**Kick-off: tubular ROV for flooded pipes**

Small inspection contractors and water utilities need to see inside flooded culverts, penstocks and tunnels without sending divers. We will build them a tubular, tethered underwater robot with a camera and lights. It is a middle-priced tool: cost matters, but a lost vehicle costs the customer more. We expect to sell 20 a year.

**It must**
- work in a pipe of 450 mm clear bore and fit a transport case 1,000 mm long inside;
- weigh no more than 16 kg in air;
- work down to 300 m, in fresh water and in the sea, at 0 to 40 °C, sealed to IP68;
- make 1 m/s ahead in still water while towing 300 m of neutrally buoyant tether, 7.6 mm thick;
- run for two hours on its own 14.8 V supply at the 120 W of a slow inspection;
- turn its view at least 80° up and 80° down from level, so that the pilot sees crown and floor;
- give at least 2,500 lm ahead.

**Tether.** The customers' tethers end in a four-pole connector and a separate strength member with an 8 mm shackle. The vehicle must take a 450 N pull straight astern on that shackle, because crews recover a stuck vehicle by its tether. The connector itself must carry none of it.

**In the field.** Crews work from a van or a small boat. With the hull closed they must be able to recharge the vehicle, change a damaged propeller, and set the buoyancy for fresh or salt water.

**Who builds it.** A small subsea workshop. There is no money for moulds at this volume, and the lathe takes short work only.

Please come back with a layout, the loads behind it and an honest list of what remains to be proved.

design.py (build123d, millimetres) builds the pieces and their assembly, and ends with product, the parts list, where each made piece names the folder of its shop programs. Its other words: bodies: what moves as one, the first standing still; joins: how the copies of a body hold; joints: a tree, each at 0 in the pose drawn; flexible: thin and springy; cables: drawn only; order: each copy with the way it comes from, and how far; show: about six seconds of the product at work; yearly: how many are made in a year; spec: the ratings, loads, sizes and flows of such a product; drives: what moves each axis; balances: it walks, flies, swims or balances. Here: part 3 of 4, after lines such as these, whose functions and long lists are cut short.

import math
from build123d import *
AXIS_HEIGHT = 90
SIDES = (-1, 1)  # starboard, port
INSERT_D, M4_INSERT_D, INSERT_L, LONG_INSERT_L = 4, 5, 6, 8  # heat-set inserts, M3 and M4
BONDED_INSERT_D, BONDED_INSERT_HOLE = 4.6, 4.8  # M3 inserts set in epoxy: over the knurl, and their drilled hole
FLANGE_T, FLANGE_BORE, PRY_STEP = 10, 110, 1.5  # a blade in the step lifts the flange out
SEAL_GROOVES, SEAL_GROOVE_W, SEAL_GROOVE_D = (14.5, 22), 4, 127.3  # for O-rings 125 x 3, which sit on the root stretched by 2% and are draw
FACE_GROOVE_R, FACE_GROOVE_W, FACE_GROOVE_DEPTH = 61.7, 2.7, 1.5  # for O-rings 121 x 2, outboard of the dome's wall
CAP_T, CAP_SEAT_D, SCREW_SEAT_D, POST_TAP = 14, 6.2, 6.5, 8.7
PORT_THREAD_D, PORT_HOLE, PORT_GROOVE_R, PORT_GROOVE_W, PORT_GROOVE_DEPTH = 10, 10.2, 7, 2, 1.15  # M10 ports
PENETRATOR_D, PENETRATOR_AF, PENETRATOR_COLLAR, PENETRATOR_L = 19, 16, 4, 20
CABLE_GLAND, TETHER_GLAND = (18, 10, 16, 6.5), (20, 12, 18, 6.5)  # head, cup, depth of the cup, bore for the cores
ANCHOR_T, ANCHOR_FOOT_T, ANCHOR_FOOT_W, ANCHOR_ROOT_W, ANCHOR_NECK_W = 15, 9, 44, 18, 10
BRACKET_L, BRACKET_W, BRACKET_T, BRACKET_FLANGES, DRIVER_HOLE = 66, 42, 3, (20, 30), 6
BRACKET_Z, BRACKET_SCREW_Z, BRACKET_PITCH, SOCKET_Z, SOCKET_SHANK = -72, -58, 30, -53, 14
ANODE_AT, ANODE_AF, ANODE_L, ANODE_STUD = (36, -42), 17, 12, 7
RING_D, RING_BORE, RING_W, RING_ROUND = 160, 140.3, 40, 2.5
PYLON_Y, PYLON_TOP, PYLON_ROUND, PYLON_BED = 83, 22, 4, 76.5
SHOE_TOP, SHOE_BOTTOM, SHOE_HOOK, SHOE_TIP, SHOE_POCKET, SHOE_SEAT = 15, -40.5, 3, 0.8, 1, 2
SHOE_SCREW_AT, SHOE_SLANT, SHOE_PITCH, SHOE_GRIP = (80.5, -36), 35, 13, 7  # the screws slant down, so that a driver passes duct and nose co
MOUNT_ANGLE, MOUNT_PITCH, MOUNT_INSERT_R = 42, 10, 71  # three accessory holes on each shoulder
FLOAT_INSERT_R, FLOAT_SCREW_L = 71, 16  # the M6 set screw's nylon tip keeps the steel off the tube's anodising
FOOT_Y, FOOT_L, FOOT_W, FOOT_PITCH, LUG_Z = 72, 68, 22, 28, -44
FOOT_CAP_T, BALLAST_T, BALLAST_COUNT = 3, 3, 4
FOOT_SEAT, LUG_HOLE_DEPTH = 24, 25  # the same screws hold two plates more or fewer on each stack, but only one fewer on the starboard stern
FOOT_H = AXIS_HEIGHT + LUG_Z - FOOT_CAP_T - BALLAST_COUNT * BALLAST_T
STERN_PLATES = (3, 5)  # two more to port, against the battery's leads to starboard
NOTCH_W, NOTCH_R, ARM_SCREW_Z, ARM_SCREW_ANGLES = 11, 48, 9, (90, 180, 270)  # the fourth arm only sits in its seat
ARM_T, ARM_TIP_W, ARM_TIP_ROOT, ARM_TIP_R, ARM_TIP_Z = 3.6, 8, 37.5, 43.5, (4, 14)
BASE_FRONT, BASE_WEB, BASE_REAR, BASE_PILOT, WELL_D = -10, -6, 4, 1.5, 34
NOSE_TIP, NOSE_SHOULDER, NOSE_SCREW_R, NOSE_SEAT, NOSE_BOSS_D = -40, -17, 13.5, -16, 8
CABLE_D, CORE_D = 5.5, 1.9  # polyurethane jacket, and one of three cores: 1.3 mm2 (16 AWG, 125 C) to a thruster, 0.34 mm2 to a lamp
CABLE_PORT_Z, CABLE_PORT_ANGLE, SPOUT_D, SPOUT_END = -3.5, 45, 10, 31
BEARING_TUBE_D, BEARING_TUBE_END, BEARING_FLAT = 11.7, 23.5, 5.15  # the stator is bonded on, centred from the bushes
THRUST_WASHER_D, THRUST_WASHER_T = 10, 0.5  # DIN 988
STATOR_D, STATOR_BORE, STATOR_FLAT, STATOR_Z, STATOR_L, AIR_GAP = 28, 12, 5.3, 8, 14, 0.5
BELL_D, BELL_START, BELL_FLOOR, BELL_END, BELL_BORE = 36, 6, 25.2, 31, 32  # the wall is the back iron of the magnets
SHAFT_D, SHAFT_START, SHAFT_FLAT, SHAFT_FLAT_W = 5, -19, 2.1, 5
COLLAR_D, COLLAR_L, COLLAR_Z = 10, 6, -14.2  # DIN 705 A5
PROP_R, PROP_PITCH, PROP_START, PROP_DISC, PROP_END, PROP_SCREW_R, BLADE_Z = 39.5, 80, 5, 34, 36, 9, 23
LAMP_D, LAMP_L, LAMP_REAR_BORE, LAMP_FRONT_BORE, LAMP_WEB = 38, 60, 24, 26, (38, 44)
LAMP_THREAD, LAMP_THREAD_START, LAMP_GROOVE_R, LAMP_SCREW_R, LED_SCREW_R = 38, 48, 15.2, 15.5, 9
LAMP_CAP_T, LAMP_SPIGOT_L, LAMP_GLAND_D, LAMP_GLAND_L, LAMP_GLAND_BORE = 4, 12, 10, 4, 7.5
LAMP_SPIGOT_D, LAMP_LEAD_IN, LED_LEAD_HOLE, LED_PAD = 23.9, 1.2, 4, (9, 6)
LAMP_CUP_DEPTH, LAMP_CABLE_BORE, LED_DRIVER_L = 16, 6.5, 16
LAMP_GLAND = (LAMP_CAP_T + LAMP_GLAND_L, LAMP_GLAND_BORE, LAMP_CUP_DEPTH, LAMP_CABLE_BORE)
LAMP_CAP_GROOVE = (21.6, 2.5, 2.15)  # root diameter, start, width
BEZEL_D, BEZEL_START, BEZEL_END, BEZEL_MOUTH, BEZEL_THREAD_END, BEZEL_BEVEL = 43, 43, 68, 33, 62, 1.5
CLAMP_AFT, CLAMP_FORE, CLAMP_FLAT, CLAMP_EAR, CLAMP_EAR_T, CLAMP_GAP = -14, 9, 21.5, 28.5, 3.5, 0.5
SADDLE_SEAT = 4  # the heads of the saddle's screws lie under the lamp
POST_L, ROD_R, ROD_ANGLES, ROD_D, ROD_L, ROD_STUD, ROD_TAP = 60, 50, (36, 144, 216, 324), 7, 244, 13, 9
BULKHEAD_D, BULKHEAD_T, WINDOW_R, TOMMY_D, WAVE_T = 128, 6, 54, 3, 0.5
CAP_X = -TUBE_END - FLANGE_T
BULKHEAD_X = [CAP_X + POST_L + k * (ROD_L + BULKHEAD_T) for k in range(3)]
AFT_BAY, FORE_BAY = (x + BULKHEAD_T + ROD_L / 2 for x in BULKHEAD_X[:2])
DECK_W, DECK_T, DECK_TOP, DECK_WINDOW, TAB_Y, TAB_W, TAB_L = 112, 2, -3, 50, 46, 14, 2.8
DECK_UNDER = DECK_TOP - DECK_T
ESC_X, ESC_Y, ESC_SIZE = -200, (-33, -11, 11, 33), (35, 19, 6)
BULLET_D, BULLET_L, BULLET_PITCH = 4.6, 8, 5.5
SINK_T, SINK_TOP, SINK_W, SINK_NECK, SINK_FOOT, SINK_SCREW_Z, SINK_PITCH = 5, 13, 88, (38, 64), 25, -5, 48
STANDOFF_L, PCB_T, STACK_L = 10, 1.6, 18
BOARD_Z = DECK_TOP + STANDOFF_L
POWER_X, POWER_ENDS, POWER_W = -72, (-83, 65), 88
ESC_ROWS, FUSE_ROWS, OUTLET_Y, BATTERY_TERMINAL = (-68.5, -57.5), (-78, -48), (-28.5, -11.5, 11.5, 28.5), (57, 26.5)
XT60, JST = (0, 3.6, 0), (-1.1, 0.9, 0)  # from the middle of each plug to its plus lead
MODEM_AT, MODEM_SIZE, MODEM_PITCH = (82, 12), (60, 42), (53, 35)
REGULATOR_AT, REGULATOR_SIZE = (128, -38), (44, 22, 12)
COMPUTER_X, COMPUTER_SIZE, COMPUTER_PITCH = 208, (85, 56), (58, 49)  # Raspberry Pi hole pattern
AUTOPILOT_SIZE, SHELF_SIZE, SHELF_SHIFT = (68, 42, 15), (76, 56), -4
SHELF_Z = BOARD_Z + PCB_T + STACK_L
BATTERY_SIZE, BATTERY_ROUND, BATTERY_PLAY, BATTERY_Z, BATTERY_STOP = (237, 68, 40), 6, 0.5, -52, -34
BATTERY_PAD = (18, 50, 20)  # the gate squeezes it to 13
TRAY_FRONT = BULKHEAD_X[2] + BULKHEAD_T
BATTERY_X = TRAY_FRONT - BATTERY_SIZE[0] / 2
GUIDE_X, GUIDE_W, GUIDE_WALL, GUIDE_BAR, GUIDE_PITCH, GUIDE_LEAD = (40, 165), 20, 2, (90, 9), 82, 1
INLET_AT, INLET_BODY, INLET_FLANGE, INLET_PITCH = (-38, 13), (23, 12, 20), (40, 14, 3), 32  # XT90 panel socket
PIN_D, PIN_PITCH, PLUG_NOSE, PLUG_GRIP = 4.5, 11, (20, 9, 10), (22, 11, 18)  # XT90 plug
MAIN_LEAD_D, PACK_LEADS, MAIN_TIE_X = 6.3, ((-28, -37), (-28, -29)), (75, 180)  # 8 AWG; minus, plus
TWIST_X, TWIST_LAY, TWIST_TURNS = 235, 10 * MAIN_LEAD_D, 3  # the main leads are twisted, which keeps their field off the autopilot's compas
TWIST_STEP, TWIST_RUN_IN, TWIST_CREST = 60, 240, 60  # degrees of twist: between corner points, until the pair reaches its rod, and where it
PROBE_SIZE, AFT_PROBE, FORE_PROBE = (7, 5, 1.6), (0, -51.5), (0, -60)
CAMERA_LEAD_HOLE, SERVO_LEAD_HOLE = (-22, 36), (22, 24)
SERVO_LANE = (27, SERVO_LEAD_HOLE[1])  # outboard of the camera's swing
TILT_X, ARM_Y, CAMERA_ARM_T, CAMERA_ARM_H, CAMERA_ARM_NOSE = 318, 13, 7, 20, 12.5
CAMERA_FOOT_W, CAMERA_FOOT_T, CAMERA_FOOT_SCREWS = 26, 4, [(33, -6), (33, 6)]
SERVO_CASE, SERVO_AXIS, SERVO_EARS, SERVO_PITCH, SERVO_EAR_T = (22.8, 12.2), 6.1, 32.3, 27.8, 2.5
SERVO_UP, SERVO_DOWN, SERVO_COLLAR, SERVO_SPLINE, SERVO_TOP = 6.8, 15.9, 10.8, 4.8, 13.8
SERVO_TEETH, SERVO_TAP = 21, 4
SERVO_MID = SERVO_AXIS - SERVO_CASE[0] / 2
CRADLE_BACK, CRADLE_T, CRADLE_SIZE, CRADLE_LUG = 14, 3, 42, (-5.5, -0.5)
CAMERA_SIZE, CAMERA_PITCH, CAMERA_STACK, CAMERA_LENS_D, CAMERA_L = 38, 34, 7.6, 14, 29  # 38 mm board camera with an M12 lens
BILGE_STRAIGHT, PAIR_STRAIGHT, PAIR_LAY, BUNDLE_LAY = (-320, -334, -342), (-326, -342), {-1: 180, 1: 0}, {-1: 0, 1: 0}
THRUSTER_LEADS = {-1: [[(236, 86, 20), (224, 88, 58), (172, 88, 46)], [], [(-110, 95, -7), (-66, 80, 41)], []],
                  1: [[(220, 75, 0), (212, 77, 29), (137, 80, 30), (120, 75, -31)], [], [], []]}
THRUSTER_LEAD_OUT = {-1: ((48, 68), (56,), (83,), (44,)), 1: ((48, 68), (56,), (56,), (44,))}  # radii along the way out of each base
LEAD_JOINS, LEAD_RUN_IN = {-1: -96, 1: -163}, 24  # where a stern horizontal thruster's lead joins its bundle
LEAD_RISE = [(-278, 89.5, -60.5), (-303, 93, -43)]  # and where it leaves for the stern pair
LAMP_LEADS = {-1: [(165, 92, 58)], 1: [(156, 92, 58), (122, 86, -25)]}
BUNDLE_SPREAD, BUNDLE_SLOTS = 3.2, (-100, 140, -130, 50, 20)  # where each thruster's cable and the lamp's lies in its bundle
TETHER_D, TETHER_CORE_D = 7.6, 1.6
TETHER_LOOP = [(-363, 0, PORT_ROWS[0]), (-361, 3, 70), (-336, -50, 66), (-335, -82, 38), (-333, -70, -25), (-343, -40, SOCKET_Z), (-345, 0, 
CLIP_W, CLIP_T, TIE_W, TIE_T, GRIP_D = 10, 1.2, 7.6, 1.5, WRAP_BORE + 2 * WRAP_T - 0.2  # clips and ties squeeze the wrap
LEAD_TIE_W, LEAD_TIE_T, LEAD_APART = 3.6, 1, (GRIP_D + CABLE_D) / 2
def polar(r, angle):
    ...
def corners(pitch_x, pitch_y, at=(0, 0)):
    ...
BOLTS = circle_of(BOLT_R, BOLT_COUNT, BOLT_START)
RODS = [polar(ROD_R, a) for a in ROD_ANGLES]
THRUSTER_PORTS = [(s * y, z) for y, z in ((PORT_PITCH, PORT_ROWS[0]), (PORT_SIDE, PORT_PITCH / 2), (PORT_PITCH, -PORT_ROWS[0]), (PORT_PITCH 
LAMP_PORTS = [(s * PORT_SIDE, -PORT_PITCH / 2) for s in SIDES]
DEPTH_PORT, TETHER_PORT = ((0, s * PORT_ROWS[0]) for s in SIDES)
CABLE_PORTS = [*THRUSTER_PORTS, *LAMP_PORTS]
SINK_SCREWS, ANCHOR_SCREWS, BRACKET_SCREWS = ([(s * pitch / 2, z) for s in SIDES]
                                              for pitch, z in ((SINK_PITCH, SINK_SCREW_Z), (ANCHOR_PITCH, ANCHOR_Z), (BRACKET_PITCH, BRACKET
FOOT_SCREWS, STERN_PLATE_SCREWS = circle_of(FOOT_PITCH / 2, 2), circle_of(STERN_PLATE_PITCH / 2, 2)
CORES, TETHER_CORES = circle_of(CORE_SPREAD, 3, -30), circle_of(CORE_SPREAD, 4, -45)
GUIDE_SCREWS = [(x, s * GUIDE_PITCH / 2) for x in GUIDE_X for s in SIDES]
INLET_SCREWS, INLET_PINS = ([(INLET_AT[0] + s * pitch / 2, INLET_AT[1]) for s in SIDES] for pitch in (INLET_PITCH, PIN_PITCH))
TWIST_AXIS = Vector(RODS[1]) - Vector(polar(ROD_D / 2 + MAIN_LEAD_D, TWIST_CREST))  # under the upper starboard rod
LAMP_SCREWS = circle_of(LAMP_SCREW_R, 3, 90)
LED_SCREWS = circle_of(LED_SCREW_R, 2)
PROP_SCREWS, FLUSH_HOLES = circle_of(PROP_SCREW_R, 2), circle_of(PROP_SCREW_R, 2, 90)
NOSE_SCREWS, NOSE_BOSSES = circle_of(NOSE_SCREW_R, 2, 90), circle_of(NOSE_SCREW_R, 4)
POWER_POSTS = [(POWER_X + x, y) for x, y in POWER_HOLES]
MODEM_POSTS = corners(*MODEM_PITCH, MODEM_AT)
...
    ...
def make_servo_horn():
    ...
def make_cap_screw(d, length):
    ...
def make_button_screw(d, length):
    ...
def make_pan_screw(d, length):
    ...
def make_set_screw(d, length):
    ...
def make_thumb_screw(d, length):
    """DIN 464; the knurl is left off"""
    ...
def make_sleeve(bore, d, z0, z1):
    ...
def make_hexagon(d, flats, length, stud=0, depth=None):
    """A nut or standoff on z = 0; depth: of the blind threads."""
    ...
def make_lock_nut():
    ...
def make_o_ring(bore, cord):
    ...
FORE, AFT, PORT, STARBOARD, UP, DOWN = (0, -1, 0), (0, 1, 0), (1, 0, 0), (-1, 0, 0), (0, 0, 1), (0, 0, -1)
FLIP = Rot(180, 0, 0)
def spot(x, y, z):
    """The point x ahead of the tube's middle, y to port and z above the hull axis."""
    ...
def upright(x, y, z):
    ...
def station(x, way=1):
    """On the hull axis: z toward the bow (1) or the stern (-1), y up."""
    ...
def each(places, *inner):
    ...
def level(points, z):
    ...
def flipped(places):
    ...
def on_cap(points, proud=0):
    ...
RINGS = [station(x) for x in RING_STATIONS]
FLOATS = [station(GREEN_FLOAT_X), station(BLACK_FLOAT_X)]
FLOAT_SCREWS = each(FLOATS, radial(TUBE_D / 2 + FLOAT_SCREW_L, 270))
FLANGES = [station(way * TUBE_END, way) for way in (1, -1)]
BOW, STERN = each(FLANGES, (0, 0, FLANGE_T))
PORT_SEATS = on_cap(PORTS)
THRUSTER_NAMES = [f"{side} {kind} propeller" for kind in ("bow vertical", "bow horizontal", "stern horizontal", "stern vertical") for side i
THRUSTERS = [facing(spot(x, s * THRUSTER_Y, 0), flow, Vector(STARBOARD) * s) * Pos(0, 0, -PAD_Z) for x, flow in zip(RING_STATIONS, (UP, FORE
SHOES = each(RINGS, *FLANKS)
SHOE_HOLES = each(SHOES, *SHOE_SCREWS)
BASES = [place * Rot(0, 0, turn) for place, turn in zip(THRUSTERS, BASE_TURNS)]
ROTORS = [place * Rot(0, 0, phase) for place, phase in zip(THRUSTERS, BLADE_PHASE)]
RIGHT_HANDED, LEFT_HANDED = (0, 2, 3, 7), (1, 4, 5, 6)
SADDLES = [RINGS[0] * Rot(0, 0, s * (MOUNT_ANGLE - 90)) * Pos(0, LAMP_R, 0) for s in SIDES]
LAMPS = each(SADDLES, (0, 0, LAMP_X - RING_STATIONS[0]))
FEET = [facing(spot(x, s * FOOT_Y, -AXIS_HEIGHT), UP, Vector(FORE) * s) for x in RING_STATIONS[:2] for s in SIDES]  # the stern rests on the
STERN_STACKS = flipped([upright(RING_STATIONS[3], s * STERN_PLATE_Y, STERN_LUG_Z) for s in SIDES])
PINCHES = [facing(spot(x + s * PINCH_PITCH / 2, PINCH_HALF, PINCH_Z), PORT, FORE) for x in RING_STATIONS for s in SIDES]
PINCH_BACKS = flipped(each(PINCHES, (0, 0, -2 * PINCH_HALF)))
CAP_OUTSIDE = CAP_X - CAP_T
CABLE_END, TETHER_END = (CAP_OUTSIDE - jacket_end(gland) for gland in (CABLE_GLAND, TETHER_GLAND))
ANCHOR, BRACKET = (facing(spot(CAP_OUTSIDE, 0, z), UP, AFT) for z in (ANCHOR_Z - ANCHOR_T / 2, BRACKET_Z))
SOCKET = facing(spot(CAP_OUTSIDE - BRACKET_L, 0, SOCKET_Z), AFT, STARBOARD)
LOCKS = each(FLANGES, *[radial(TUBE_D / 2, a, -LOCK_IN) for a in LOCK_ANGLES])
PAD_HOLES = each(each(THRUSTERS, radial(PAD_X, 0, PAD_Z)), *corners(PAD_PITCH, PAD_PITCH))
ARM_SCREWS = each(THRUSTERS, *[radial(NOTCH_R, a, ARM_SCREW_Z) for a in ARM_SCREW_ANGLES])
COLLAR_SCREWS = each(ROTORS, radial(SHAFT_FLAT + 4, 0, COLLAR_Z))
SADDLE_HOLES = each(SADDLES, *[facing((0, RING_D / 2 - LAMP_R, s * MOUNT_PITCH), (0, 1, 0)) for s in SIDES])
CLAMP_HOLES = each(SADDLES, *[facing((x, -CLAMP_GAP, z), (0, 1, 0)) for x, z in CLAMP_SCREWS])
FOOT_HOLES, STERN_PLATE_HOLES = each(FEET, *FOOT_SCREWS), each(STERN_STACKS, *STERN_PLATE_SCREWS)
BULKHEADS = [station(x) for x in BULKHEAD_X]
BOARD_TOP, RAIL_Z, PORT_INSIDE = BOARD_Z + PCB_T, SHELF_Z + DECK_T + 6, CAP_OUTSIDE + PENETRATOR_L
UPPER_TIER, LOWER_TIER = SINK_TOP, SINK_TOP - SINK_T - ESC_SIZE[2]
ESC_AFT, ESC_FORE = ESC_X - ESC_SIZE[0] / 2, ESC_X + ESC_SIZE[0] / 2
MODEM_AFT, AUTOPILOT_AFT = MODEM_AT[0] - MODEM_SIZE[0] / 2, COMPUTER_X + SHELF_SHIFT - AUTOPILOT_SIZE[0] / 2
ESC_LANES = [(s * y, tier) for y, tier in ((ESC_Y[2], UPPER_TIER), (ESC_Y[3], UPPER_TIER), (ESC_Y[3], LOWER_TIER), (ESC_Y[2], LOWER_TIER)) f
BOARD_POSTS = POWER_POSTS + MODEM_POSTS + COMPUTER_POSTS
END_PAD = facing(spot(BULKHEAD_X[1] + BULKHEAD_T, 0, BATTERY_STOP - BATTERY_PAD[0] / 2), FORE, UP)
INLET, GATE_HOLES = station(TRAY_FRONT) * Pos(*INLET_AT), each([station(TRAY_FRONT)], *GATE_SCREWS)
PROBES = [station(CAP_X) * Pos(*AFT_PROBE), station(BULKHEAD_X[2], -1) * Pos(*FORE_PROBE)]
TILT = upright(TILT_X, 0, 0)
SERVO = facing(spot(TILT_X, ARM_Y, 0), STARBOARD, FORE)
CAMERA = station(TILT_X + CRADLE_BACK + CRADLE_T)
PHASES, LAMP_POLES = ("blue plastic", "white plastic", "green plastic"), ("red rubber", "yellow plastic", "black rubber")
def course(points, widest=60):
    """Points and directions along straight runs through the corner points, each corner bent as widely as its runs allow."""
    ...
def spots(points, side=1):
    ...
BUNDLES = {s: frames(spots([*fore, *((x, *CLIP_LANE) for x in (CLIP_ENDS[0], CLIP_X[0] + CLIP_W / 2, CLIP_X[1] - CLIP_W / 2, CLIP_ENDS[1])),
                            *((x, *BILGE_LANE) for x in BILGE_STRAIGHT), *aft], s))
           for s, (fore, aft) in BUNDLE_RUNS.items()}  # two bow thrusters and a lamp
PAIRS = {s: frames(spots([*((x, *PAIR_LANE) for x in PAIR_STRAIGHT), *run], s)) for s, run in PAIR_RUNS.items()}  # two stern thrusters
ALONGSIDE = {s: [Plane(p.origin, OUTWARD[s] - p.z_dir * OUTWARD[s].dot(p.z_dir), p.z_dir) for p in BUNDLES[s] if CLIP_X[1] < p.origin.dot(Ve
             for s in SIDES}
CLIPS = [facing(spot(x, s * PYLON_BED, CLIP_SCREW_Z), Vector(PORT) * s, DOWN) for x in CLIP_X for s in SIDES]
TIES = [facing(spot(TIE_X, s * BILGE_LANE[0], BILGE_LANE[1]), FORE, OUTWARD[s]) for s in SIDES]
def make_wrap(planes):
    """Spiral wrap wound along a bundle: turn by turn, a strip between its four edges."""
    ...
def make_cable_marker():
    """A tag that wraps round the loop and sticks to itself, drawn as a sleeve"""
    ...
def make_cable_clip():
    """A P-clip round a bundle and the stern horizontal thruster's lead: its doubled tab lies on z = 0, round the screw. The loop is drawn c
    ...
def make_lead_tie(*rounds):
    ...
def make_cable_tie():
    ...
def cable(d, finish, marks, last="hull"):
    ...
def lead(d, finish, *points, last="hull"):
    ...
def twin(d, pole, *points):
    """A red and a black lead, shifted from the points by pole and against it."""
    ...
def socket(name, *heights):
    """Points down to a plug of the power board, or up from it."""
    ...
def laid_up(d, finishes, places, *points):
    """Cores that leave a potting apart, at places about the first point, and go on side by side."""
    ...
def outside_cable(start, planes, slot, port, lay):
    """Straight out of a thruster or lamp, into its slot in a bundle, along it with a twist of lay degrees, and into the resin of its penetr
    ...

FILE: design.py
def thruster_cable(k):
    s, kind = SIDES[k % 2], k // 2
    start = [(BASES[k] * SPOUT * Pos(0, 0, r)).position for r in (WELL_D / 2, SPOUT_END, *THRUSTER_LEAD_OUT[s][kind])] + spots(THRUSTER_LEADS[s][kind], s)
    if kind == 2:  # held beside the bundle, with too little left free to reach the blades
        first = ALONGSIDE[s][0]
        start += [first.from_local_coords((LEAD_APART, 0, -LEAD_RUN_IN)), *(p.from_local_coords((LEAD_APART, 0)) for p in ALONGSIDE[s][::9]), *spots(LEAD_RISE, s)]
    runs, lay = ((BUNDLES, BUNDLE_LAY), (PAIRS, PAIR_LAY))[kind // 2]
    return outside_cable(start, runs[s], s * BUNDLE_SLOTS[kind], THRUSTER_PORTS[k], lay[s])


def thruster_cores(k):
    """From the jacket's end through the resin to the speed controller's sockets."""
    (y, z), (lane, tier) = THRUSTER_PORTS[k], ESC_LANES[k]
    turn = BULKHEAD_X[0] - (26 if tier == UPPER_TIER else 13)
    return [lead(CORE_D, finish, *((x, y + dy, z + dz) for x in (CABLE_END, PORT_INSIDE + 10)), *((x, lane + n * BULLET_PITCH, tier + ESC_SIZE[2] / 2) for x in (turn, ESC_AFT - BULLET_L)))
            for finish, (dy, dz), n in zip(PHASES, CORES, (1, 0, -1))]


def lamp_cable(k):
    s = SIDES[k]
    start = [(LAMPS[k] * Pos(0, 0, -z)).position for z in (jacket_end(LAMP_GLAND), LAMP_GLAND[0], 32)] + spots(LAMP_LEADS[s], s)
    return outside_cable(start, BUNDLES[s], s * BUNDLE_SLOTS[4], LAMP_PORTS[k], BUNDLE_LAY[s])


def driver_cores(lamp):
    """From the jacket's end through the resin of the lamp's cap to its driver."""
    return [cable(CORE_D, finish, course([(lamp * FLIP * Pos(*at, z)).position for z in (jacket_end(LAMP_GLAND), LED_DRIVER_L - LAMP_WEB[0])])) for finish, at in zip(LAMP_POLES, CORES)]


def lamp_cores(k):
    s, port = SIDES[k], LAMP_PORTS[k]
    return laid_up(CORE_D, LAMP_POLES, CORES, (CABLE_END, *port), (PORT_INSIDE + 8, *port), (-274, s * 50, 0), (-258, s * 49, 14), (-228, s * 48, 18), (-205, s * 22, 27),
                   (-194, s * 20, 32), (-172, s * 20, 54), *socket(("starboard lamp", "port lamp")[k], 52, BOARD_TOP))


def tether_lead():
    mouth = CAP_OUTSIDE - TETHER_GLAND[0]
    loop = course([*spots([(mouth, *TETHER_PORT), *TETHER_LOOP]), (SOCKET * Pos(0, 0, -SOCKET_SHANK)).position])
    return cable(TETHER_D, "#f0dc1e plastic", [(spot(TETHER_END, *TETHER_PORT), Vector(AFT)), *loop])


def tether_pair(s, finishes, *points):
    """Two of the yellow lead's four cores, from the jacket's end through the resin and along the top of the hull."""
    y, z = TETHER_CORES[1]
    return laid_up(TETHER_CORE_D, finishes, [(0, z), (0, -z)], (TETHER_END, s * y, TETHER_PORT[1]), (-270, s * y, TETHER_PORT[1]), (-190, s * y, 58), *points)


def led_lead(lamp, s, finish):
    """From the driver through the web and the board's notch, and over onto its pad."""
    top, pad = LAMP_WEB[1] + PCB_T, (s * LED_PAD[0], LED_PAD[1])
    way = [(s * 0.8, 6, 26), (s * 0.8, LED_SCREW_R + 0.6, 31), (s * 0.8, LED_SCREW_R + 0.6, top + 5), (*pad, top + 5), (*pad, top)]
    return cable(1.3, finish, course([(lamp * Pos(*p)).position for p in way], 8))


def phase_wires(k):
    """The cable's three cores, from the jacket's end in the potting well to three coils of the stator."""
    ways = [((WELL_D / 2, CABLE_PORT_ANGLE + 3.4 * n, CABLE_PORT_Z + dz), (10.2, CABLE_PORT_ANGLE + 12 * n, CABLE_PORT_Z + dz), (10.5, coil, STATOR_Z - 2))
            for n, dz, coil in ((-1, -0.6, 6), (0, 1.1, 44), (1, -0.6, 80))]
    return [cable(CORE_D, finish, course([(BASES[k] * Pos(*polar(r, a), z)).position for r, a, z in way], 6)) for finish, way in zip(PHASES, ways)]


def controller_supply(y, tier):
    outlet = (POWER_X + ESC_ROWS[tier == UPPER_TIER], OUTLET_Y[ESC_Y.index(y)])
    if tier == LOWER_TIER:
        return twin(3, XT60, (ESC_FORE, y, tier + 3), (ESC_FORE + 12, y, tier + 3), (ESC_FORE + 12, outlet[1], 42), (*outlet, 42), (*outlet, BOARD_TOP))
    return twin(3, XT60, (ESC_FORE - 4, y, tier + ESC_SIZE[2]), (ESC_FORE - 4, outlet[1], 48), (*outlet, 48), (*outlet, BOARD_TOP))


def twisted(pole):
    """Corner points of a main lead, which winds round the other from just behind the socket and along the rod."""
    s, points = SIDES[pole], []
    corner_r = MAIN_LEAD_D / 2 / math.cos(math.radians(TWIST_STEP / 2))
    for angle in range(0, 360 * TWIST_TURNS, TWIST_STEP):
        share = (1 - math.cos(math.pi * min(angle / TWIST_RUN_IN, 1))) / 2
        at = (Vector(INLET_AT) + polar(s * PIN_PITCH / 2, angle)) * (1 - share) + (TWIST_AXIS + polar(s * corner_r, angle)) * share
        points.append((TWIST_X - TWIST_LAY * angle / 360, at.X, at.Y))
    return [*points, (points[-1][0] - TWIST_LAY / 4, TWIST_AXIS.X + s * corner_r, TWIST_AXIS.Y)]


def battery_leads(pole, finish):
    """The pack's own lead, round to its plug, and the tray's, from the socket along a rod to a ring lug on the power board.
    The minus lug is M4 and doesn't go on the M5 plus terminal."""
    pin, high = INLET_PINS[pole], BOARD_TOP + 8
    plug = TRAY_FRONT + INLET_FLANGE[2] + PLUG_GRIP[2]
    turn = plug + math.dist(PACK_LEADS[pole], pin) / 2 + 1
    crossing = ([(20, -41, high)], [(20, -30, 20), (-8, -8, high)])[pole]
    return [lead(MAIN_LEAD_D, "black rubber", (TRAY_FRONT, *PACK_LEADS[pole]), (turn, *PACK_LEADS[pole]), (turn, *pin), (plug, *pin)),
            lead(MAIN_LEAD_D, finish, (TRAY_FRONT - INLET_BODY[2], *pin), *twisted(pole), *crossing,
                 (POWER_X + BATTERY_TERMINAL[0], SIDES[pole] * BATTERY_TERMINAL[1], high))]


def controller_signal(y, tier):
    """Under the power board, over the modem and into the autopilot's servo rail."""
    lane = y + math.copysign(8.6 if tier == LOWER_TIER else 6.8, y) * (1 if abs(y) < 20 else -1)
    pin = lane - math.copysign(7, y)
    return lead(1.5, "white plastic", (ESC_FORE, lane, tier + 3), (ESC_FORE + 6, lane, tier + 3), (ESC_FORE + 20, lane, 0), (-20, lane, 0), (0, lane, 3), (30, lane, 3), (46, lane, 28),
                (110, lane, 28), (145, pin, RAIL_Z), (AUTOPILOT_AFT, pin, RAIL_Z))

def servo_lead(core, finish):
    way = [(TILT_X + SERVO_AXIS, 25, 0), (332, 25, 0), (332, SERVO_LANE[0], 15), (300, *SERVO_LANE), (252, *SERVO_LEAD_HOLE), (252, 12, RAIL_Z), (AUTOPILOT_AFT + AUTOPILOT_SIZE[0], 12, RAIL_Z)]
    return lead(1.1, finish, *((x, y + 1.3 * core, z) for x, y, z in way))


def autopilot_socket(column, side, high):
    x = COMPUTER_X + SHELF_SHIFT + 6 + 14 * column
    return [(x, side * 11, high), (x, side * 11, SHELF_Z + DECK_T + AUTOPILOT_SIZE[2] - 2)]


if __name__ == "__main__":
    flange, gland, shell, filling = make_seal_flange(), make_penetrator(), make_float(), make_float_filling()
    bow_ring, stern_ring, liner = make_bow_clamp_ring(), make_stern_clamp_ring(), make_ring_liner()
    ballast, stern_ballast, ballast_cap, foot, shoe = make_trim_plate(), make_stern_trim_plate(), make_ballast_cap(), make_foot(), make_thruster_shoe()
    duct, base, nose, right, left = make_duct(), make_thruster_base(), make_nose_cone(), make_propeller_right(), make_propeller_left()
    bell, shaft, stator, magnets, bush, collar = make_rotor_bell(), make_rotor_shaft(), make_stator(), make_magnet_ring(), make_bush(), make_shaft_collar()
    housing, lamp_cap, bezel, lens, led, reflector = make_lamp_housing(), make_lamp_cap(), make_lamp_bezel(), make_lamp_lens(), make_led_module(), make_reflector()
    driver, saddle, clamp = make_led_driver(), make_lamp_saddle(), make_lamp_clamp()
    rod, bulkhead, guide, esc, probe = make_tie_rod(), make_bulkhead(), make_battery_guide(), make_speed_controller(), make_leak_probe()
    hull_seal, face_seal, port_seal, lens_seal, cap_seal = (make_o_ring(*size) for size in ((127, 3), (121, 2), (12, 1.5), (28, 2), (21.5, 1.5)))
    cap_3x10, cap_3x12, cap_4x30, cap_4x35, cap_5x16 = (make_cap_screw(*size) for size in ((3, 10), (3, 12), (4, 30), (4, 35), (5, 16)))
    button_3x6, button_3x8, button_3x10, button_3x16 = (make_button_screw(3, length) for length in (6, 8, 10, 16))
    button_4x8, button_4x10, button_4x12 = (make_button_screw(4, length) for length in (8, 10, 12))
    servo_screw, nose_screw, guide_screw, camera_screw, board_screw = (make_pan_screw(*size) for size in ((2.2, 9.5), (2.9, 13), (2.9, 9.5), (2.2, 16), (2.5, 6)))
    collar_screw, float_screw, thumb_screw = make_set_screw(3, 4), make_set_screw(6, FLOAT_SCREW_L), make_thumb_screw(3, 12)
    bonded_insert, thrust_washer = make_sleeve(3, BONDED_INSERT_D, -INSERT_L, 0), make_sleeve(SHAFT_D + 0.05, THRUST_WASHER_D, -THRUST_WASHER_T, 0)
    insert_3, insert_6, washer = make_sleeve(3, INSERT_D, -INSERT_L, 0), make_sleeve(6, 7, -LONG_INSERT_L, 0), make_sleeve(4.3, 9, 0, 0.8)
    short_insert_4, insert_4 = (make_sleeve(4, M4_INSERT_D, -length, 0) for length in (INSERT_L, LONG_INSERT_L))
    port_nut, lock_nut, short_insert = make_hexagon(10, 16, 5), make_lock_nut(), make_sleeve(3, INSERT_D, -4, 0)
    tray_post, main_tie = make_hexagon(4, 7, POST_L, 8, 10), make_lead_tie((*RODS[1], ROD_D), (TWIST_AXIS.X, TWIST_AXIS.Y, 2 * MAIN_LEAD_D))
    clip, tie, wave_washer = make_cable_clip(), make_cable_tie(), make_sleeve(4.3, 9, 0, WAVE_T)  # the washer is pressed flat
    plug, lead_plug, lamp_plug = make_potting(CABLE_GLAND, PENETRATOR_L), make_lead_potting(), make_potting(LAMP_GLAND, LAMP_SPIGOT_L)
    standoff, stack_post = make_hexagon(2.5, 5, STANDOFF_L), make_hexagon(2.5, 5, STACK_L, 6, 6)

    assembly = Compound(children=[
        station(0) * make_hull_tube(),  # Hull tube-1
        *[p * flange for p in FLANGES],  # Seal flange
        *[p * hull_seal for p in each(FLANGES, *[(0, 0, -z) for z in SEAL_GROOVES])],  # Hull O-ring
        *[p * face_seal for p in each([BOW, STERN], (0, 0, -FACE_GROOVE_DEPTH / 2))],  # Face O-ring
        *[p * button_4x10 for p in LOCKS],  # Locking screw
        BOW * make_dome(),  # Dome-1
        BOW * make_dome_ring(),  # Dome ring-1
        STERN * make_stern_cap(),  # Stern cap-1
        *[p * button_3x16 for p in each([BOW, STERN], *[(x, y, FLANGE_T) for x, y in BOLTS])],  # End screw
        *[p * gland for p in on_cap(CABLE_PORTS)],  # Penetrator
        *[p * plug for p in on_cap(CABLE_PORTS)],  # Cable potting
        PORT_SEATS[-4] * make_tether_penetrator(),  # Tether penetrator-1
        PORT_SEATS[-4] * make_potting(TETHER_GLAND, PENETRATOR_L, TETHER_D, TETHER_CORE_D, TETHER_CORES),  # Tether potting-1
        PORT_SEATS[-3] * make_depth_sensor(),  # Depth sensor-1
        PORT_SEATS[-2] * make_power_switch(),  # Power switch-1
        PORT_SEATS[-1] * make_vent_plug(),  # Vent plug-1
        *[p * port_seal for p in each(PORT_SEATS, (0, 0, -PORT_GROOVE_DEPTH / 2))],  # Port O-ring
        *[p * port_nut for p in flipped(each(PORT_SEATS, (0, 0, -CAP_T)))],  # Port nut
        *[p * bow_ring for p in RINGS[:2]],  # Bow clamp ring
        *[p * stern_ring for p in RINGS[2:]],  # Stern clamp ring
        *[p * liner for p in RINGS],  # Ring liner
        *[p * washer for p in PINCHES + PINCH_BACKS],  # Pinch washer
        *[p * cap_4x30 for p in each(PINCHES, (0, 0, 0.8))],  # Pinch screw
        *[p * lock_nut for p in each(PINCH_BACKS, (0, 0, 0.8))],  # Pinch nut
        FLOATS[0] * shell,  # Green float-1
        FLOATS[1] * shell,  # Black float-1
        *[p * filling for p in FLOATS],  # Float filling
        *[p * insert_6 for p in each(FLOATS, radial(FLOAT_INSERT_R, 270, inward=True))],  # Float insert
        *[p * float_screw for p in FLOAT_SCREWS],  # Float set screw
        *[p * foot for p in FEET],  # Foot
        *[p * ballast for p in each(FEET, *[(0, 0, FOOT_H + k * BALLAST_T) for k in range(BALLAST_COUNT)])],  # Trim plate
        *[p * ballast_cap for p in each(FEET, (0, 0, AXIS_HEIGHT + LUG_Z - FOOT_CAP_T))],  # Ballast cap
        *[p * cap_4x35 for p in flipped(each(FOOT_HOLES, (0, 0, FOOT_SEAT)))],  # Foot screw
        *[p * insert_4 for p in flipped(each(FOOT_HOLES, (0, 0, AXIS_HEIGHT + LUG_Z)))],  # Foot insert
        *[p * Pos(0, 0, k * BALLAST_T) * stern_ballast for p, count in zip(STERN_STACKS, STERN_PLATES) for k in range(count)],  # Stern trim plate
        *[p * Pos(*at, count * BALLAST_T) * cap_4x30 for p, count in zip(STERN_STACKS, STERN_PLATES) for at in STERN_PLATE_SCREWS],  # Stern trim screw
        *[p * insert_4 for p in STERN_PLATE_HOLES],  # Stern trim insert
        ANCHOR * make_tether_anchor(),  # Tether anchor-1
        *[p * cap_5x16 for p in on_cap(ANCHOR_SCREWS, ANCHOR_FOOT_T)],  # Anchor screw
        BRACKET * make_socket_bracket(),  # Socket bracket-1
        *[p * button_4x10 for p in on_cap(BRACKET_SCREWS, BRACKET_T)],  # Bracket screw
        on_cap([ANODE_AT])[0] * make_anode(),  # Anode-1
        SOCKET * make_tether_socket(),  # Tether socket-1
        SOCKET * Pos(0, 0, -BRACKET_T) * FLIP * port_nut,  # Socket nut-1
        *[p * duct for p in THRUSTERS],  # Duct
        *[p * bonded_insert for p in PAD_HOLES],  # Duct insert
        *[p * button_3x8 for p in each(PAD_HOLES, (0, 0, PYLON_Y - SHOE_POCKET - PYLON_BED - SHOE_SEAT))],  # Duct screw
        *[p * shoe for p in SHOES],  # Thruster shoe
        *[p * short_insert_4 for p in each(SHOE_HOLES, (0, 0, -SHOE_GRIP))],  # Shoe insert
        *[p * button_4x12 for p in SHOE_HOLES],  # Shoe screw
        *[p * base for p in BASES],  # Thruster base
        *[p * short_insert for p in each(ARM_SCREWS, (0, 0, ARM_TIP_R - NOTCH_R))],  # Base insert
        *[p * button_3x8 for p in ARM_SCREWS],  # Base screw
        *[p * nose for p in THRUSTERS],  # Nose cone
        *[p * nose_screw for p in flipped(each(THRUSTERS, *[(x, y, NOSE_SEAT) for x, y in NOSE_SCREWS]))],  # Nose screw
        *[p * bush for p in each(THRUSTERS, Pos(0, 0, BASE_FRONT) * FLIP, (0, 0, BEARING_TUBE_END))],  # Shaft bush
        *[p * stator for p in BASES],  # Motor stator
        *[p * lead_plug for p in BASES],  # Lead potting
        *[p * magnets for p in ROTORS],  # Rotor magnet ring
        *[p * bell for p in ROTORS],  # Rotor bell
        *[p * shaft for p in ROTORS],  # Rotor shaft
        *[p * thrust_washer for p in each(ROTORS, (0, 0, BELL_FLOOR))],  # Thrust washer
        *[p * collar for p in each(ROTORS, (0, 0, COLLAR_Z))],  # Shaft collar
        *[p * collar_screw for p in COLLAR_SCREWS],  # Collar set screw
        *[ROTORS[k] * right for k in RIGHT_HANDED],  # Propeller right
        *[ROTORS[k] * left for k in LEFT_HANDED],  # Propeller left
        *[p * button_3x8 for p in each(ROTORS, *[(x, y, PROP_DISC) for x, y in PROP_SCREWS])],  # Hub screw
        *[p * housing for p in LAMPS],  # Lamp housing
        *[p * lamp_cap for p in LAMPS],  # Lamp cap
        *[p * lamp_plug for p in flipped(LAMPS)],  # Lamp potting
        *[p * cap_seal for p in each(LAMPS, (0, 0, LAMP_CAP_GROOVE[1] + LAMP_CAP_GROOVE[2] / 2))],  # Lamp cap O-ring
        *[p * cap_3x10 for p in flipped(each(LAMPS, *[(x, y, -LAMP_CAP_T) for x, y in LAMP_SCREWS]))],  # Lamp cap screw
        *[p * bezel for p in LAMPS],  # Lamp bezel
        *[p * lens for p in each(LAMPS, (0, 0, LAMP_L))],  # Lamp lens
        *[p * lens_seal for p in each(LAMPS, (0, 0, LAMP_L - FACE_GROOVE_DEPTH / 2))],  # Lens O-ring
        *[p * led for p in each(LAMPS, (0, 0, LAMP_WEB[1]))],  # LED module
        *[p * button_3x6 for p in each(LAMPS, *[(x, y, LAMP_WEB[1] + PCB_T) for x, y in LED_SCREWS])],  # LED screw
        *[p * reflector for p in each(LAMPS, (0, 0, LAMP_WEB[1] + PCB_T))],  # Reflector
        *[p * driver for p in each(LAMPS, (0, 0, LAMP_WEB[0]))],  # LED driver
        *[p * saddle for p in SADDLES],  # Lamp saddle
        *[p * clamp for p in SADDLES],  # Lamp clamp
        *[p * insert_3 for p in CLAMP_HOLES],  # Saddle insert
        *[p * insert_3 for p in flipped(each(SADDLE_HOLES, (0, 0, MOUNT_INSERT_R - RING_D / 2)))],  # Shoulder insert
        *[p * cap_3x12 for p in each(SADDLE_HOLES, (0, 0, SADDLE_SEAT))],  # Saddle screw
        *[p * button_3x10 for p in each(CLAMP_HOLES, (0, 0, 2 * CLAMP_GAP + CLAMP_EAR_T))],  # Clamp screw
        *[p * tray_post for p in each([station(CAP_X)], *RODS)],  # Tray standoff
        *[p * bulkhead for p in BULKHEADS[:2]],  # Bulkhead
        BULKHEADS[2] * make_camera_bulkhead(),  # Camera bulkhead-1
        *[p * rod for p in each(BULKHEADS[:2], *[(x, y, BULKHEAD_T) for x, y in RODS])],  # Tie rod
        *[p * wave_washer for p in each(BULKHEADS[2:], *[(x, y, BULKHEAD_T) for x, y in RODS])],  # Tray spring washer
        *[p * button_4x12 for p in each(BULKHEADS[2:], *[(x, y, BULKHEAD_T + WAVE_T) for x, y in RODS])],  # Tray screw
        upright(AFT_BAY, 0, DECK_UNDER) * make_power_deck(),  # Power deck-1
        upright(FORE_BAY, 0, DECK_UNDER) * make_control_deck(),  # Control deck-1
        *[upright(ESC_X, y, tier) * esc for y, tier in ESC_LANES],  # Speed controller
        facing(spot(CAP_X, 0, SINK_TOP), DOWN, FORE) * make_controller_heat_sink(),  # Controller heat sink-1
        *[p * button_4x12 for p in each([station(CAP_X + SINK_T)], *SINK_SCREWS)],  # Sink screw
        *[p * standoff for p in level(BOARD_POSTS, DECK_TOP)],  # Board standoff
        *[p * board_screw for p in flipped(level(BOARD_POSTS, DECK_UNDER))],  # Deck screw
        *[p * board_screw for p in level(POWER_POSTS, BOARD_TOP) + level(MODEM_POSTS, BOARD_TOP) + level(COMPUTER_POSTS, SHELF_Z + DECK_T)],  # Board screw
        upright(POWER_X, 0, BOARD_Z) * make_power_board(),  # Power board-1
        upright(*MODEM_AT, BOARD_Z) * make_modem(),  # Tether modem-1
        upright(*REGULATOR_AT, DECK_TOP) * make_case(REGULATOR_SIZE, 1.5),  # Regulator-1
        upright(COMPUTER_X, 0, BOARD_Z) * make_computer(),  # Computer-1
        *[p * stack_post for p in level(COMPUTER_POSTS, BOARD_Z + PCB_T)],  # Shelf standoff
        upright(COMPUTER_X, 0, SHELF_Z) * make_autopilot_shelf(),  # Autopilot shelf-1
        upright(COMPUTER_X + SHELF_SHIFT, 0, SHELF_Z + DECK_T) * make_autopilot(),  # Autopilot-1
        upright(BATTERY_X, 0, BATTERY_Z) * make_case(BATTERY_SIZE, BATTERY_ROUND),  # Battery-1
        END_PAD * make_case(BATTERY_PAD, 0.5),  # Battery pad-1
        *[station(x) * guide for x in GUIDE_X],  # Battery guide
        *[p * guide_screw for p in level(GUIDE_SCREWS, DECK_TOP)],  # Guide screw
        station(TRAY_FRONT) * make_battery_gate(),  # Battery gate-1
        *[p * insert_3 for p in GATE_HOLES],  # Gate insert
        *[p * thumb_screw for p in each(GATE_HOLES, (0, 0, BULKHEAD_T))],  # Gate screw
        INLET * make_battery_socket(),  # Battery socket-1
        INLET * make_battery_plug(),  # Battery plug-1
        *[p * button_3x10 for p in each([station(TRAY_FRONT + INLET_FLANGE[2])], *INLET_SCREWS)],  # Socket screw
        *[station(x) * main_tie for x in MAIN_TIE_X],  # Main lead tie
        *[p * probe for p in PROBES],  # Leak probe
        PROBES[1] * Pos(0, 0, PROBE_SIZE[2]) * make_pan_screw(2.2, 6.5),  # Probe screw-1
        upright(FORE_BAY, 44, DECK_TOP) * make_case((50, 20, 8), 3),  # Desiccant-1
        TILT * make_camera_arm(),  # Camera arm-1
        *[p * button_3x10 for p in each(BULKHEADS[2:], *[(y, z, BULKHEAD_T + CAMERA_FOOT_T) for y, z in CAMERA_FOOT_SCREWS])],  # Camera arm screw
        SERVO * make_servo_case(),  # Tilt servo case-1
        SERVO * make_servo_output(),  # Tilt servo output-1
        SERVO * make_servo_horn(),  # Servo horn-1
        *[SERVO * Pos(SERVO_MID + s * SERVO_PITCH / 2, 0, SERVO_EAR_T) * servo_screw for s in SIDES],  # Servo screw
        TILT * make_camera_cradle(),  # Camera cradle-1
        SERVO * Pos(0, 0, ARM_Y - CRADLE_LUG[0]) * make_pan_screw(2, 8),  # Horn screw-1
        CAMERA * make_camera(),  # Camera-1
        CAMERA * Pos(0, 0, CAMERA_STACK) * make_camera_frame(),  # Camera frame-1
        *[p * camera_screw for p in flipped(each([CAMERA], *[(y, z, -CRADLE_T) for y, z in corners(CAMERA_PITCH, CAMERA_PITCH)]))],  # Camera screw
        make_wrap(BUNDLES[-1]),  # Starboard bundle wrap-1
        make_wrap(BUNDLES[1]),  # Port bundle wrap-1
        make_wrap(PAIRS[-1]),  # Starboard pair wrap-1
        make_wrap(PAIRS[1]),  # Port pair wrap-1
        make_cable_marker(),  # Cable marker-1
        *[p * clip for p in CLIPS],  # Cable clip
        *[p * short_insert_4 for p in CLIPS],  # Clip insert
        *[p * button_4x8 for p in each(CLIPS, (0, 0, 2 * CLIP_T))],  # Clip screw
        *[p * tie for p in TIES],  # Cable tie
        ALONGSIDE[-1][0].location * make_lead_tie((0, 0, GRIP_D), (LEAD_APART, 0, CABLE_D)),  # Thruster lead tie-1
    ])


def made(name, material, finish, **more):
    return {name: {"folder": name.lower().replace(" ", "_"), "material": material, "finish": finish, **more}}


def bought(name, what, material, finish, grams, **more):
    return {name: {"bought": what, "material": material, "finish": finish, "grams": grams, **more}}


def stainless(what, *names):
    return {name: {"bought": what, "material": "stainless steel 316", "finish": "stainless steel"} for name in names}


def nitrile(name, what):
    return {name: {"bought": what, "material": "rubber NBR", "finish": "black rubber"}}


def thread(male, d, pitch, z0, z1):
    return {"male": male, "d": d, "pitch": pitch, "from": [0, 0, z0], "to": [0, 0, z1]}


def copies(name, count, group=0):
    """The copies of a piece that belong to one of several like groups."""
    return [f"{name}-{group * count + k + 1}" for k in range(count)]


def one(name, k):
    return f"{name}-{k + 1}"


def axis_of(place, sign=1):
    return [round(sign * v, 6) for v in place.z_axis.direction]


def put(what, way=None, travel=30, **more):
    return {"put": [what] if isinstance(what, str) else what, **({"from": list(way), "travel": travel} if way else {}), **more}


def propeller_of(k):
    return one("Propeller right", RIGHT_HANDED.index(k)) if k in RIGHT_HANDED else one("Propeller left", LEFT_HANDED.index(k))


def rotor_of(k):
    return [propeller_of(k), *copies("Hub screw", 2, k), *(one(name, k) for name in ("Rotor bell", "Rotor magnet ring", "Rotor shaft", "Thrust washer", "Shaft collar", "Collar set screw"))]


def thruster_steps(k):
    tail, nose, pad = axis_of(THRUSTERS[k]), axis_of(THRUSTERS[k], -1), axis_of(PAD_HOLES[4 * k])
    inserts = [put(one("Base insert", n), axis_of(ARM_SCREWS[n])) for n in range(3 * k, 3 * k + 3)]
    return [
        {"group": f"rotor {k + 1}", "steps": [put(one("Rotor bell", k)), put(one("Rotor shaft", k), nose, 40), put(one("Rotor magnet ring", k), nose, 50),
                                              put(one("Thrust washer", k), nose, 50), put(propeller_of(k), tail, 40), put(copies("Hub screw", 2, k), tail)]},
        {"group": f"motor {k + 1}", "steps": [
            put(one("Thruster base", k)), *inserts, put(one("Shaft bush", 2 * k), nose), put(one("Motor stator", k), tail), put(one("Shaft bush", 2 * k + 1), tail),
            put(one("Lead potting", k), in_place="poured"),
            put(f"@rotor {k + 1}", tail, 60), put(one("Shaft collar", k), nose), put(one("Collar set screw", k), axis_of(COLLAR_SCREWS[k]), 60),
            put(one("Nose cone", k), nose), put(copies("Nose screw", 2, k), nose, 50)]},
        {"group": f"thruster {k + 1}", "steps": [
            put(one("Duct", k)), *(put(what, pad) for what in (copies("Duct insert", 4, k), one("Thruster shoe", k), copies("Duct screw", 4, k))),
            put(f"@motor {k + 1}", nose, 60), *(put(one("Base screw", n), axis_of(ARM_SCREWS[n])) for n in range(3 * k, 3 * k + 3))]},
    ]


def shoe_steps(k):
    """A thruster is offered up from the side, pushed up behind the ring's lip, and takes two screws from below."""
    out = Vector(PORT) * SIDES[k % 2]
    return [put(f"@thruster {k + 1}", path=[list((out + Vector(DOWN)) * SHOE_HOOK), list(out * 60)]),
            put(copies("Shoe screw", 2, k), path=[axis_of(SHOE_HOLES[2 * k], 30), list(Vector(DOWN) * 60)])]


def lamp_steps(k):
    return [
        {"group": f"saddle {k + 1}", "steps": [put(one("Lamp saddle", k)), put(copies("Saddle insert", 4, k), axis_of(CLAMP_HOLES[4 * k]))]},
        {"group": f"lamp {k + 1}", "steps": [
            put(one("Lamp housing", k)), put(one("LED module", k), FORE), put(copies("LED screw", 2, k), FORE),
            *(put(one(name, k), FORE) for name in ("Reflector", "Lens O-ring", "Lamp lens", "Lamp bezel")),
            put(one("LED driver", k), AFT, 50), put(f"@lamp cap {k + 1}", AFT), put(copies("Lamp cap screw", 3, k), AFT)]},
    ]


def ring_steps(n):
    """A clamp ring gets only its inserts and its liner before it goes on the tube; every screw is driven from outside."""
    lugs = (copies("Foot insert", 4), copies("Foot insert", 4, 1), [], copies("Stern trim insert", 4))[n]
    steps = [put(CLAMP_RINGS[n]), *(put(insert, DOWN, 60) for insert in lugs), *(put(one("Shoe insert", k), axis_of(SHOE_HOLES[k])) for k in range(4 * n, 4 * n + 4))]
    if n == 0:
        steps += [put(one("Shoulder insert", k), axis_of(place, -1)) for k, place in enumerate(SADDLE_HOLES)]
    if n >= 2:
        steps += [put(one("Clip insert", k), axis_of(CLIPS[k])) for k in (2 * n - 4, 2 * n - 3)]
    return {"group": f"ring {n + 1}", "steps": [*steps, put(one("Ring liner", n), in_place="wound")]}


def pinch_steps(n):
    return [*(put(copies(name, 2, n), PORT, 40) for name in ("Pinch washer", "Pinch screw")),
            put(copies("Pinch washer", 2, n + 4), STARBOARD), put(copies("Pinch nut", 2, n), STARBOARD)]


ALUMINIUM, SHEET, STAINLESS, ACETAL = "aluminium 6061-T6", "aluminium 5052-H32", "stainless steel 316", "acetal (POM)"
BLACK, GREEN, BLUE, ANODISED = "#17171b plastic", "#08c850 plastic", "#0a6ed2 plastic", "#1c1c21 anodised aluminium"

PORT_THREAD = [thread(True, 10, 1, 0, -PENETRATOR_L)]
MOTOR = "frameless brushless outer-rotor motor 2814 for flooded use, 9 slots 12 poles, 16 V 17 A, 0.35 N m, 16 AWG leads, epoxy-coated, sensorless"
TILT_SERVO = "micro servo with potentiometer and 250:1 metal gears, 5 V, 0.18 N m, 180 degrees"
WRAPS = [f"{side} {run} wrap" for run in ("bundle", "pair") for side in ("Starboard", "Port")]
POTTINGS = [*zip(copies("Cable potting", len(CABLE_PORTS)), copies("Penetrator", len(CABLE_PORTS))), ("Tether potting-1", "Tether penetrator-1")]
CLAMP_RINGS = copies("Bow clamp ring", 2) + copies("Stern clamp ring", 2)
FLOAT_SHELLS = ("Green float-1", "Black float-1")
BOARD_STANDOFFS, DECK_SCREWS, BOARD_SCREWS = (copies(name, len(BOARD_POSTS)) for name in ("Board standoff", "Deck screw", "Board screw"))
AFT_POSTS = len(POWER_POSTS)
SPINS = {name: 1080 * (1 if k in RIGHT_HANDED else -1) * (1 if "bow horizontal" in name else -1) for k, name in enumerate(THRUSTER_NAMES)}

product = {
    "name": "Tubular pipeline inspection ROV, underwater robot",
    "yearly": 20,  # built to order, with printed rings and floats
    "balances": True,
    "pieces": {
        **made("Hull tube", ALUMINIUM, "#3e3c46 anodised aluminium"),
        **made("Seal flange", ALUMINIUM, ANODISED),
        **made("Dome", "acrylic", "clear"),
        **made("Dome ring", ALUMINIUM, ANODISED),
        **made("Stern cap", ALUMINIUM, ANODISED),
        **made("Penetrator", ALUMINIUM, ANODISED, threads=PORT_THREAD),
        **made("Tether penetrator", ALUMINIUM, ANODISED, threads=PORT_THREAD),
        **made("Bow clamp ring", "ASA", "#24242a plastic"),
        **made("Stern clamp ring", "ASA", "#24242a plastic"),
        **made("Green float", "ASA", GREEN, folder="float"),
        **made("Black float", "ASA", "#24242a plastic", folder="float"),
        **made("Foot", "ASA", BLACK),
        **made("Trim plate", STAINLESS, "#6a554a paint"),
        **made("Stern trim plate", STAINLESS, "#24242a paint"),
        **made("Ballast cap", STAINLESS, "#24242a paint"),
        **made("Tether anchor", ALUMINIUM, ANODISED),
        **made("Socket bracket", SHEET, ANODISED),
        **made("Duct", "resin", BLACK),
        **made("Thruster shoe", "ASA", "#24242a plastic"),
        **made("Thruster base", "ASA", BLACK),
        **made("Nose cone", "resin", BLACK),
        **made("Propeller right", "resin", BLUE),
        **made("Propeller left", "resin", BLUE),
        **made("Rotor bell", "stainless steel 430", "#2a2a2e paint"),
        **made("Rotor shaft", STAINLESS, "stainless steel"),
        **made("Lamp housing", ALUMINIUM, ANODISED, threads=[thread(True, LAMP_THREAD, 1, LAMP_THREAD_START, LAMP_L)]),
        **made("Lamp bezel", ALUMINIUM, ANODISED, threads=[thread(False, LAMP_THREAD, 1, BEZEL_START, BEZEL_THREAD_END)]),
        **made("Lamp cap", ALUMINIUM, ANODISED),
        **made("Lamp saddle", "ASA", BLACK),
        **made("Lamp clamp", "ASA", BLACK),
        **made("Bulkhead", ACETAL, "white plastic"),
        **made("Camera bulkhead", ACETAL, BLACK),
        **made("Tie rod", ALUMINIUM, "aluminium", threads=[thread(True, 4, 0.7, 0, -ROD_STUD), thread(False, 4, 0.7, ROD_L, ROD_L - ROD_TAP)]),
        **made("Power deck", SHEET, "aluminium"),
        **made("Control deck", SHEET, "aluminium"),
        **made("Controller heat sink", "aluminium 1050-H14", "aluminium"),
        **made("Autopilot shelf", SHEET, "aluminium"),
        **made("Battery guide", "PETG", BLACK),
        **made("Battery gate", ACETAL, BLACK),
        **made("Power board", "FR4", "green plastic"),
        **made("Camera arm", "PETG", "#0c9440 plastic"),
        **made("Camera cradle", "PETG", "#0c9440 plastic"),
        **made("Camera frame", "PETG", "#0c9440 plastic"),
        **bought("Motor stator", MOTOR, "electrical steel and copper in epoxy", "dark grey plastic", 48),
        **bought("Rotor magnet ring", MOTOR, "neodymium in epoxy", "dark grey plastic", 14.6),
        **bought("Shaft bush", "flanged plain bush 5 x 7 x 5, flange 11, PPS, for use under water", "PPS with solid lubricant", "dark grey plastic", 0.26),
        **bought("Thrust washer", "shim ring 5 x 10 x 0.5, DIN 988, stainless A4, polished", STAINLESS, "stainless steel", 0.23),
        **bought("Duct insert", "knurled bond-in insert M3 x 6, 4.6 over the knurl, stainless", STAINLESS, "stainless steel", 0.45, threads=[thread(False, 3, 0.5, 0, -INSERT_L)]),
        **bought("Ring liner", "self-adhesive solid rubber strip 8 x 3, EPDM 40 Shore A, cut to length", "rubber EPDM", "black rubber", 12),
        **bought("Anode", "sacrificial anode, zinc, 17 across flats x 12, with M4 stud", "zinc", "zinc", 22, threads=[thread(True, 4, 0.7, 0, -ANODE_STUD)]),
        **bought("Shaft collar", "shaft collar DIN 705 A5, stainless", STAINLESS, "stainless steel", 2.6,
                 threads=[{"male": False, "d": 3, "pitch": 0.5, "from": [COLLAR_D / 2, 0, 0], "to": [SHAFT_FLAT, 0, 0]}]),
        **bought("Speed controller", "brushless motor speed controller (ESC) 30 A, 7 to 26 V, reversing, XT60 plug, three 3.5 mm bullet sockets", "circuit board in a sleeve", "#1e46a0 plastic", 12),
        **bought("Battery", "lithium-ion battery 14.8 V 18 Ah, 90 A, with protection and balancing board, thermistor, and 8 AWG leads", "lithium cells in a sleeve", "#2a62b8 plastic", 1200),
        **bought("Battery pad", "self-adhesive foam pad 18 x 50 x 20", "foam", "black rubber", 2.4),
        **bought("Battery plug", "keyed anti-spark plug XT90-S, 90 A, with shrouded sleeves", "PA6 and brass", BLACK, 9),
        **bought("Battery socket", "keyed panel socket XT90E-M, 90 A", "PA6 and brass", BLACK, 11),
        **bought("Gate screw", "knurled thumb screw DIN 464 M3 x 12, stainless, blackened", STAINLESS, "blackened steel", 4, threads=[thread(True, 3, 0.5, 0, -12)]),
        **bought("Computer", "single-board computer Raspberry Pi 4, 5 V 6 W, with heat sink", "FR4", "#1c7a3c plastic", 50),
        **bought("Autopilot", "autopilot controller board in a case, with gyroscope, accelerometer, compass and barometer, 5 V 2 W, 14 PWM outputs", "ABS", "dark grey plastic", 38),
        **bought("Tether modem", "two-wire Ethernet modem board, 7 to 28 V 3 W", "FR4", "#1e46a0 plastic", 28),
        **bought("Regulator", "step-down regulator module, 7 to 26 V in, 5 V 6 A out", "circuit board in a sleeve", "#1e46a0 plastic", 18),
        **bought("Camera", "USB board camera 38 x 38, 2K, M12 lens 110 degrees, 5 V 1 W", "FR4", "#202824 plastic", 22),
        **bought("Tilt servo case", TILT_SERVO, "pa6, glass-filled", "black plastic", 12.7),
        **bought("Tilt servo output", TILT_SERVO, "brass", "brass", 0.7, threads=[thread(False, 2, 0.4, SERVO_TOP, SERVO_TOP - SERVO_TAP)]),
        **bought("Servo horn", "single horn 12 mm for a 21-tooth spline", "pom", "black plastic", 0.3),
        **bought("LED module", "LED module 15 W 1500 lm on a 25 mm aluminium board with a notch for the leads", "aluminium", "#f4f0d8 paint", 2.5),
        **bought("LED driver", "dimmable LED driver module 10 to 18 V, potted, with thermal cut-back", "epoxy", BLACK, 5),
        **bought("Reflector", "LED reflector 26 mm", "PC", "chrome", 1.2),
        **bought("Lamp lens", "plano-convex glass lens 36.5 mm with a flat rim", "glass", "clear", 20),
        **bought("Depth sensor", "depth and temperature sensor 100 bar, M10 bulkhead", "aluminium", ANODISED, 12, threads=PORT_THREAD),
        **bought("Power switch", "sealed rotary power switch 24 V 5 A, M10 bulkhead", "aluminium", ANODISED, 17, threads=PORT_THREAD),
        **bought("Vent plug", "pressure relief vent and vacuum test port with plug, M10 bulkhead", "aluminium", ANODISED, 14, threads=PORT_THREAD),
        **bought("Tether socket", "underwater cable connector for tether and charger, 4 poles 10 A, overmoulded, with M10 mounting thread", STAINLESS, "black rubber", 28,
                 threads=[thread(True, 10, 1, 0, -SOCKET_SHANK)]),
        **bought("Leak probe", "leak probe, sponge contact, self-adhesive", "FR4", "dark grey plastic", 0.5),
        **bought("Desiccant", "silica gel sachet 5 g, self-adhesive", "silica gel", "white plastic", 5),
        **bought("Float filling", "expanding casting resin for buoyancy, rigid, closed pores, 0.29 g/cm3, for 300 m", "polyurethane resin", "dark grey plastic", 126),
        **{name: {"bought": "spiral cable wrap 12 mm", "material": "HDPE", "finish": BLACK, "grams": 6, "flexible": True} for name in WRAPS},
        **{name: {"bought": "potting resin, polyurethane, for cable seals", "material": "polyurethane resin", "finish": BLACK, "grams": grams}
           for name, grams in (("Cable potting", 1.6), ("Tether potting", 2.2), ("Lamp potting", 0.55), ("Lead potting", 6.5))},
        **bought("Cable marker", "wrap-round cable marker tag", "PVC", "#d4e2ea plastic", 1, flexible=True),
        **bought("Cable clip", "nylon P-clip 16 mm for M4", "PA6", BLACK, 1, flexible=True),
        **bought("Cable tie", "cable tie 7.6 x 150, cut off", "PA6", BLACK, 0.3, flexible=True),
        **bought("Main lead tie", "cable tie 3.6 x 100, cut off", "PA6", BLACK, 0.2, flexible=True),
        **bought("Thruster lead tie", "cable tie 3.6 x 140, cut off", "PA6", BLACK, 0.2, flexible=True),
        **bought("Tray standoff", "male-female hexagon standoff M4 x 60 + 8, 7 across flats, aluminium", "aluminium", "aluminium", 7,
                 threads=[thread(True, 4, 0.7, 0, -8), thread(False, 4, 0.7, POST_L, POST_L - 10)]),
        **bought("Board standoff", "hexagon standoff M2.5 x 10, female-female, 5 across flats, brass", "brass", "brass", 1.5,
                 threads=[thread(False, 2.5, 0.45, 0, STANDOFF_L / 2), thread(False, 2.5, 0.45, STANDOFF_L, STANDOFF_L / 2)]),
        **bought("Shelf standoff", "male-female hexagon standoff M2.5 x 18 + 6, 5 across flats, brass", "brass", "brass", 3.2,
                 threads=[thread(True, 2.5, 0.45, 0, -6), thread(False, 2.5, 0.45, STACK_L, STACK_L - 6)]),
        **nitrile("Hull O-ring", "ORING 125x3"), **nitrile("Face O-ring", "ORING 121x2"), **nitrile("Port O-ring", "ORING 12x1.5"),
        **nitrile("Lens O-ring", "ORING 28x2"), **nitrile("Lamp cap O-ring", "ORING 21.5x1.5"),
        **stainless("ISO4762 M3x12", "Saddle screw"),
        **stainless("ISO4762 M3x10", "Lamp cap screw"),
        **stainless("ISO4762 M4x30 fully threaded", "Pinch screw", "Stern trim screw"),
        **stainless("ISO4762 M4x35", "Foot screw"),
        **stainless("ISO4762 M5x16", "Anchor screw"),
        **stainless("ISO7380 M3x6", "LED screw"),
        **stainless("ISO7380 M3x8", "Hub screw", "Base screw", "Duct screw"),
        **stainless("ISO7380 M3x10", "Clamp screw", "Camera arm screw", "Socket screw"),
        **stainless("ISO7380 M3x16", "End screw"),
        **stainless("ISO7380 M4x8", "Clip screw"),
        **stainless("ISO7380 M4x10", "Locking screw", "Bracket screw"),
        **stainless("ISO7380 M4x12", "Tray screw", "Sink screw", "Shoe screw"),
        **stainless("ISO7045 M2x8", "Horn screw"),
        **stainless("ISO7045 M2.5x6", "Deck screw", "Board screw"),
        **stainless("TAPPING 2.2x6.5", "Probe screw"),
        **stainless("TAPPING 2.2x9.5", "Servo screw"),
        **stainless("TAPPING 2.2x16", "Camera screw"),
        **stainless("TAPPING 2.9x9.5", "Guide screw"),
        **stainless("TAPPING 2.9x13", "Nose screw"),
        **stainless("ISO4026 M6x16 with nylon tip", "Float set screw"),
        **stainless("ISO4026 M3x4", "Collar set screw"),
        "Port nut": {"bought": "ISO4035 M10x1", "material": ALUMINIUM, "finish": ANODISED},
        **stainless("ISO4035 M10x1", "Socket nut"),
        **stainless("ISO10511 M4", "Pinch nut"),
        **stainless("ISO7089 M4", "Pinch washer"),
        **stainless("DIN137 M4", "Tray spring washer"),
        **{name: {"bought": "INSERT M3x6"} for name in ("Saddle insert", "Shoulder insert", "Gate insert")},
        **{name: {"bought": "INSERT M4x8"} for name in ("Foot insert", "Stern trim insert")},
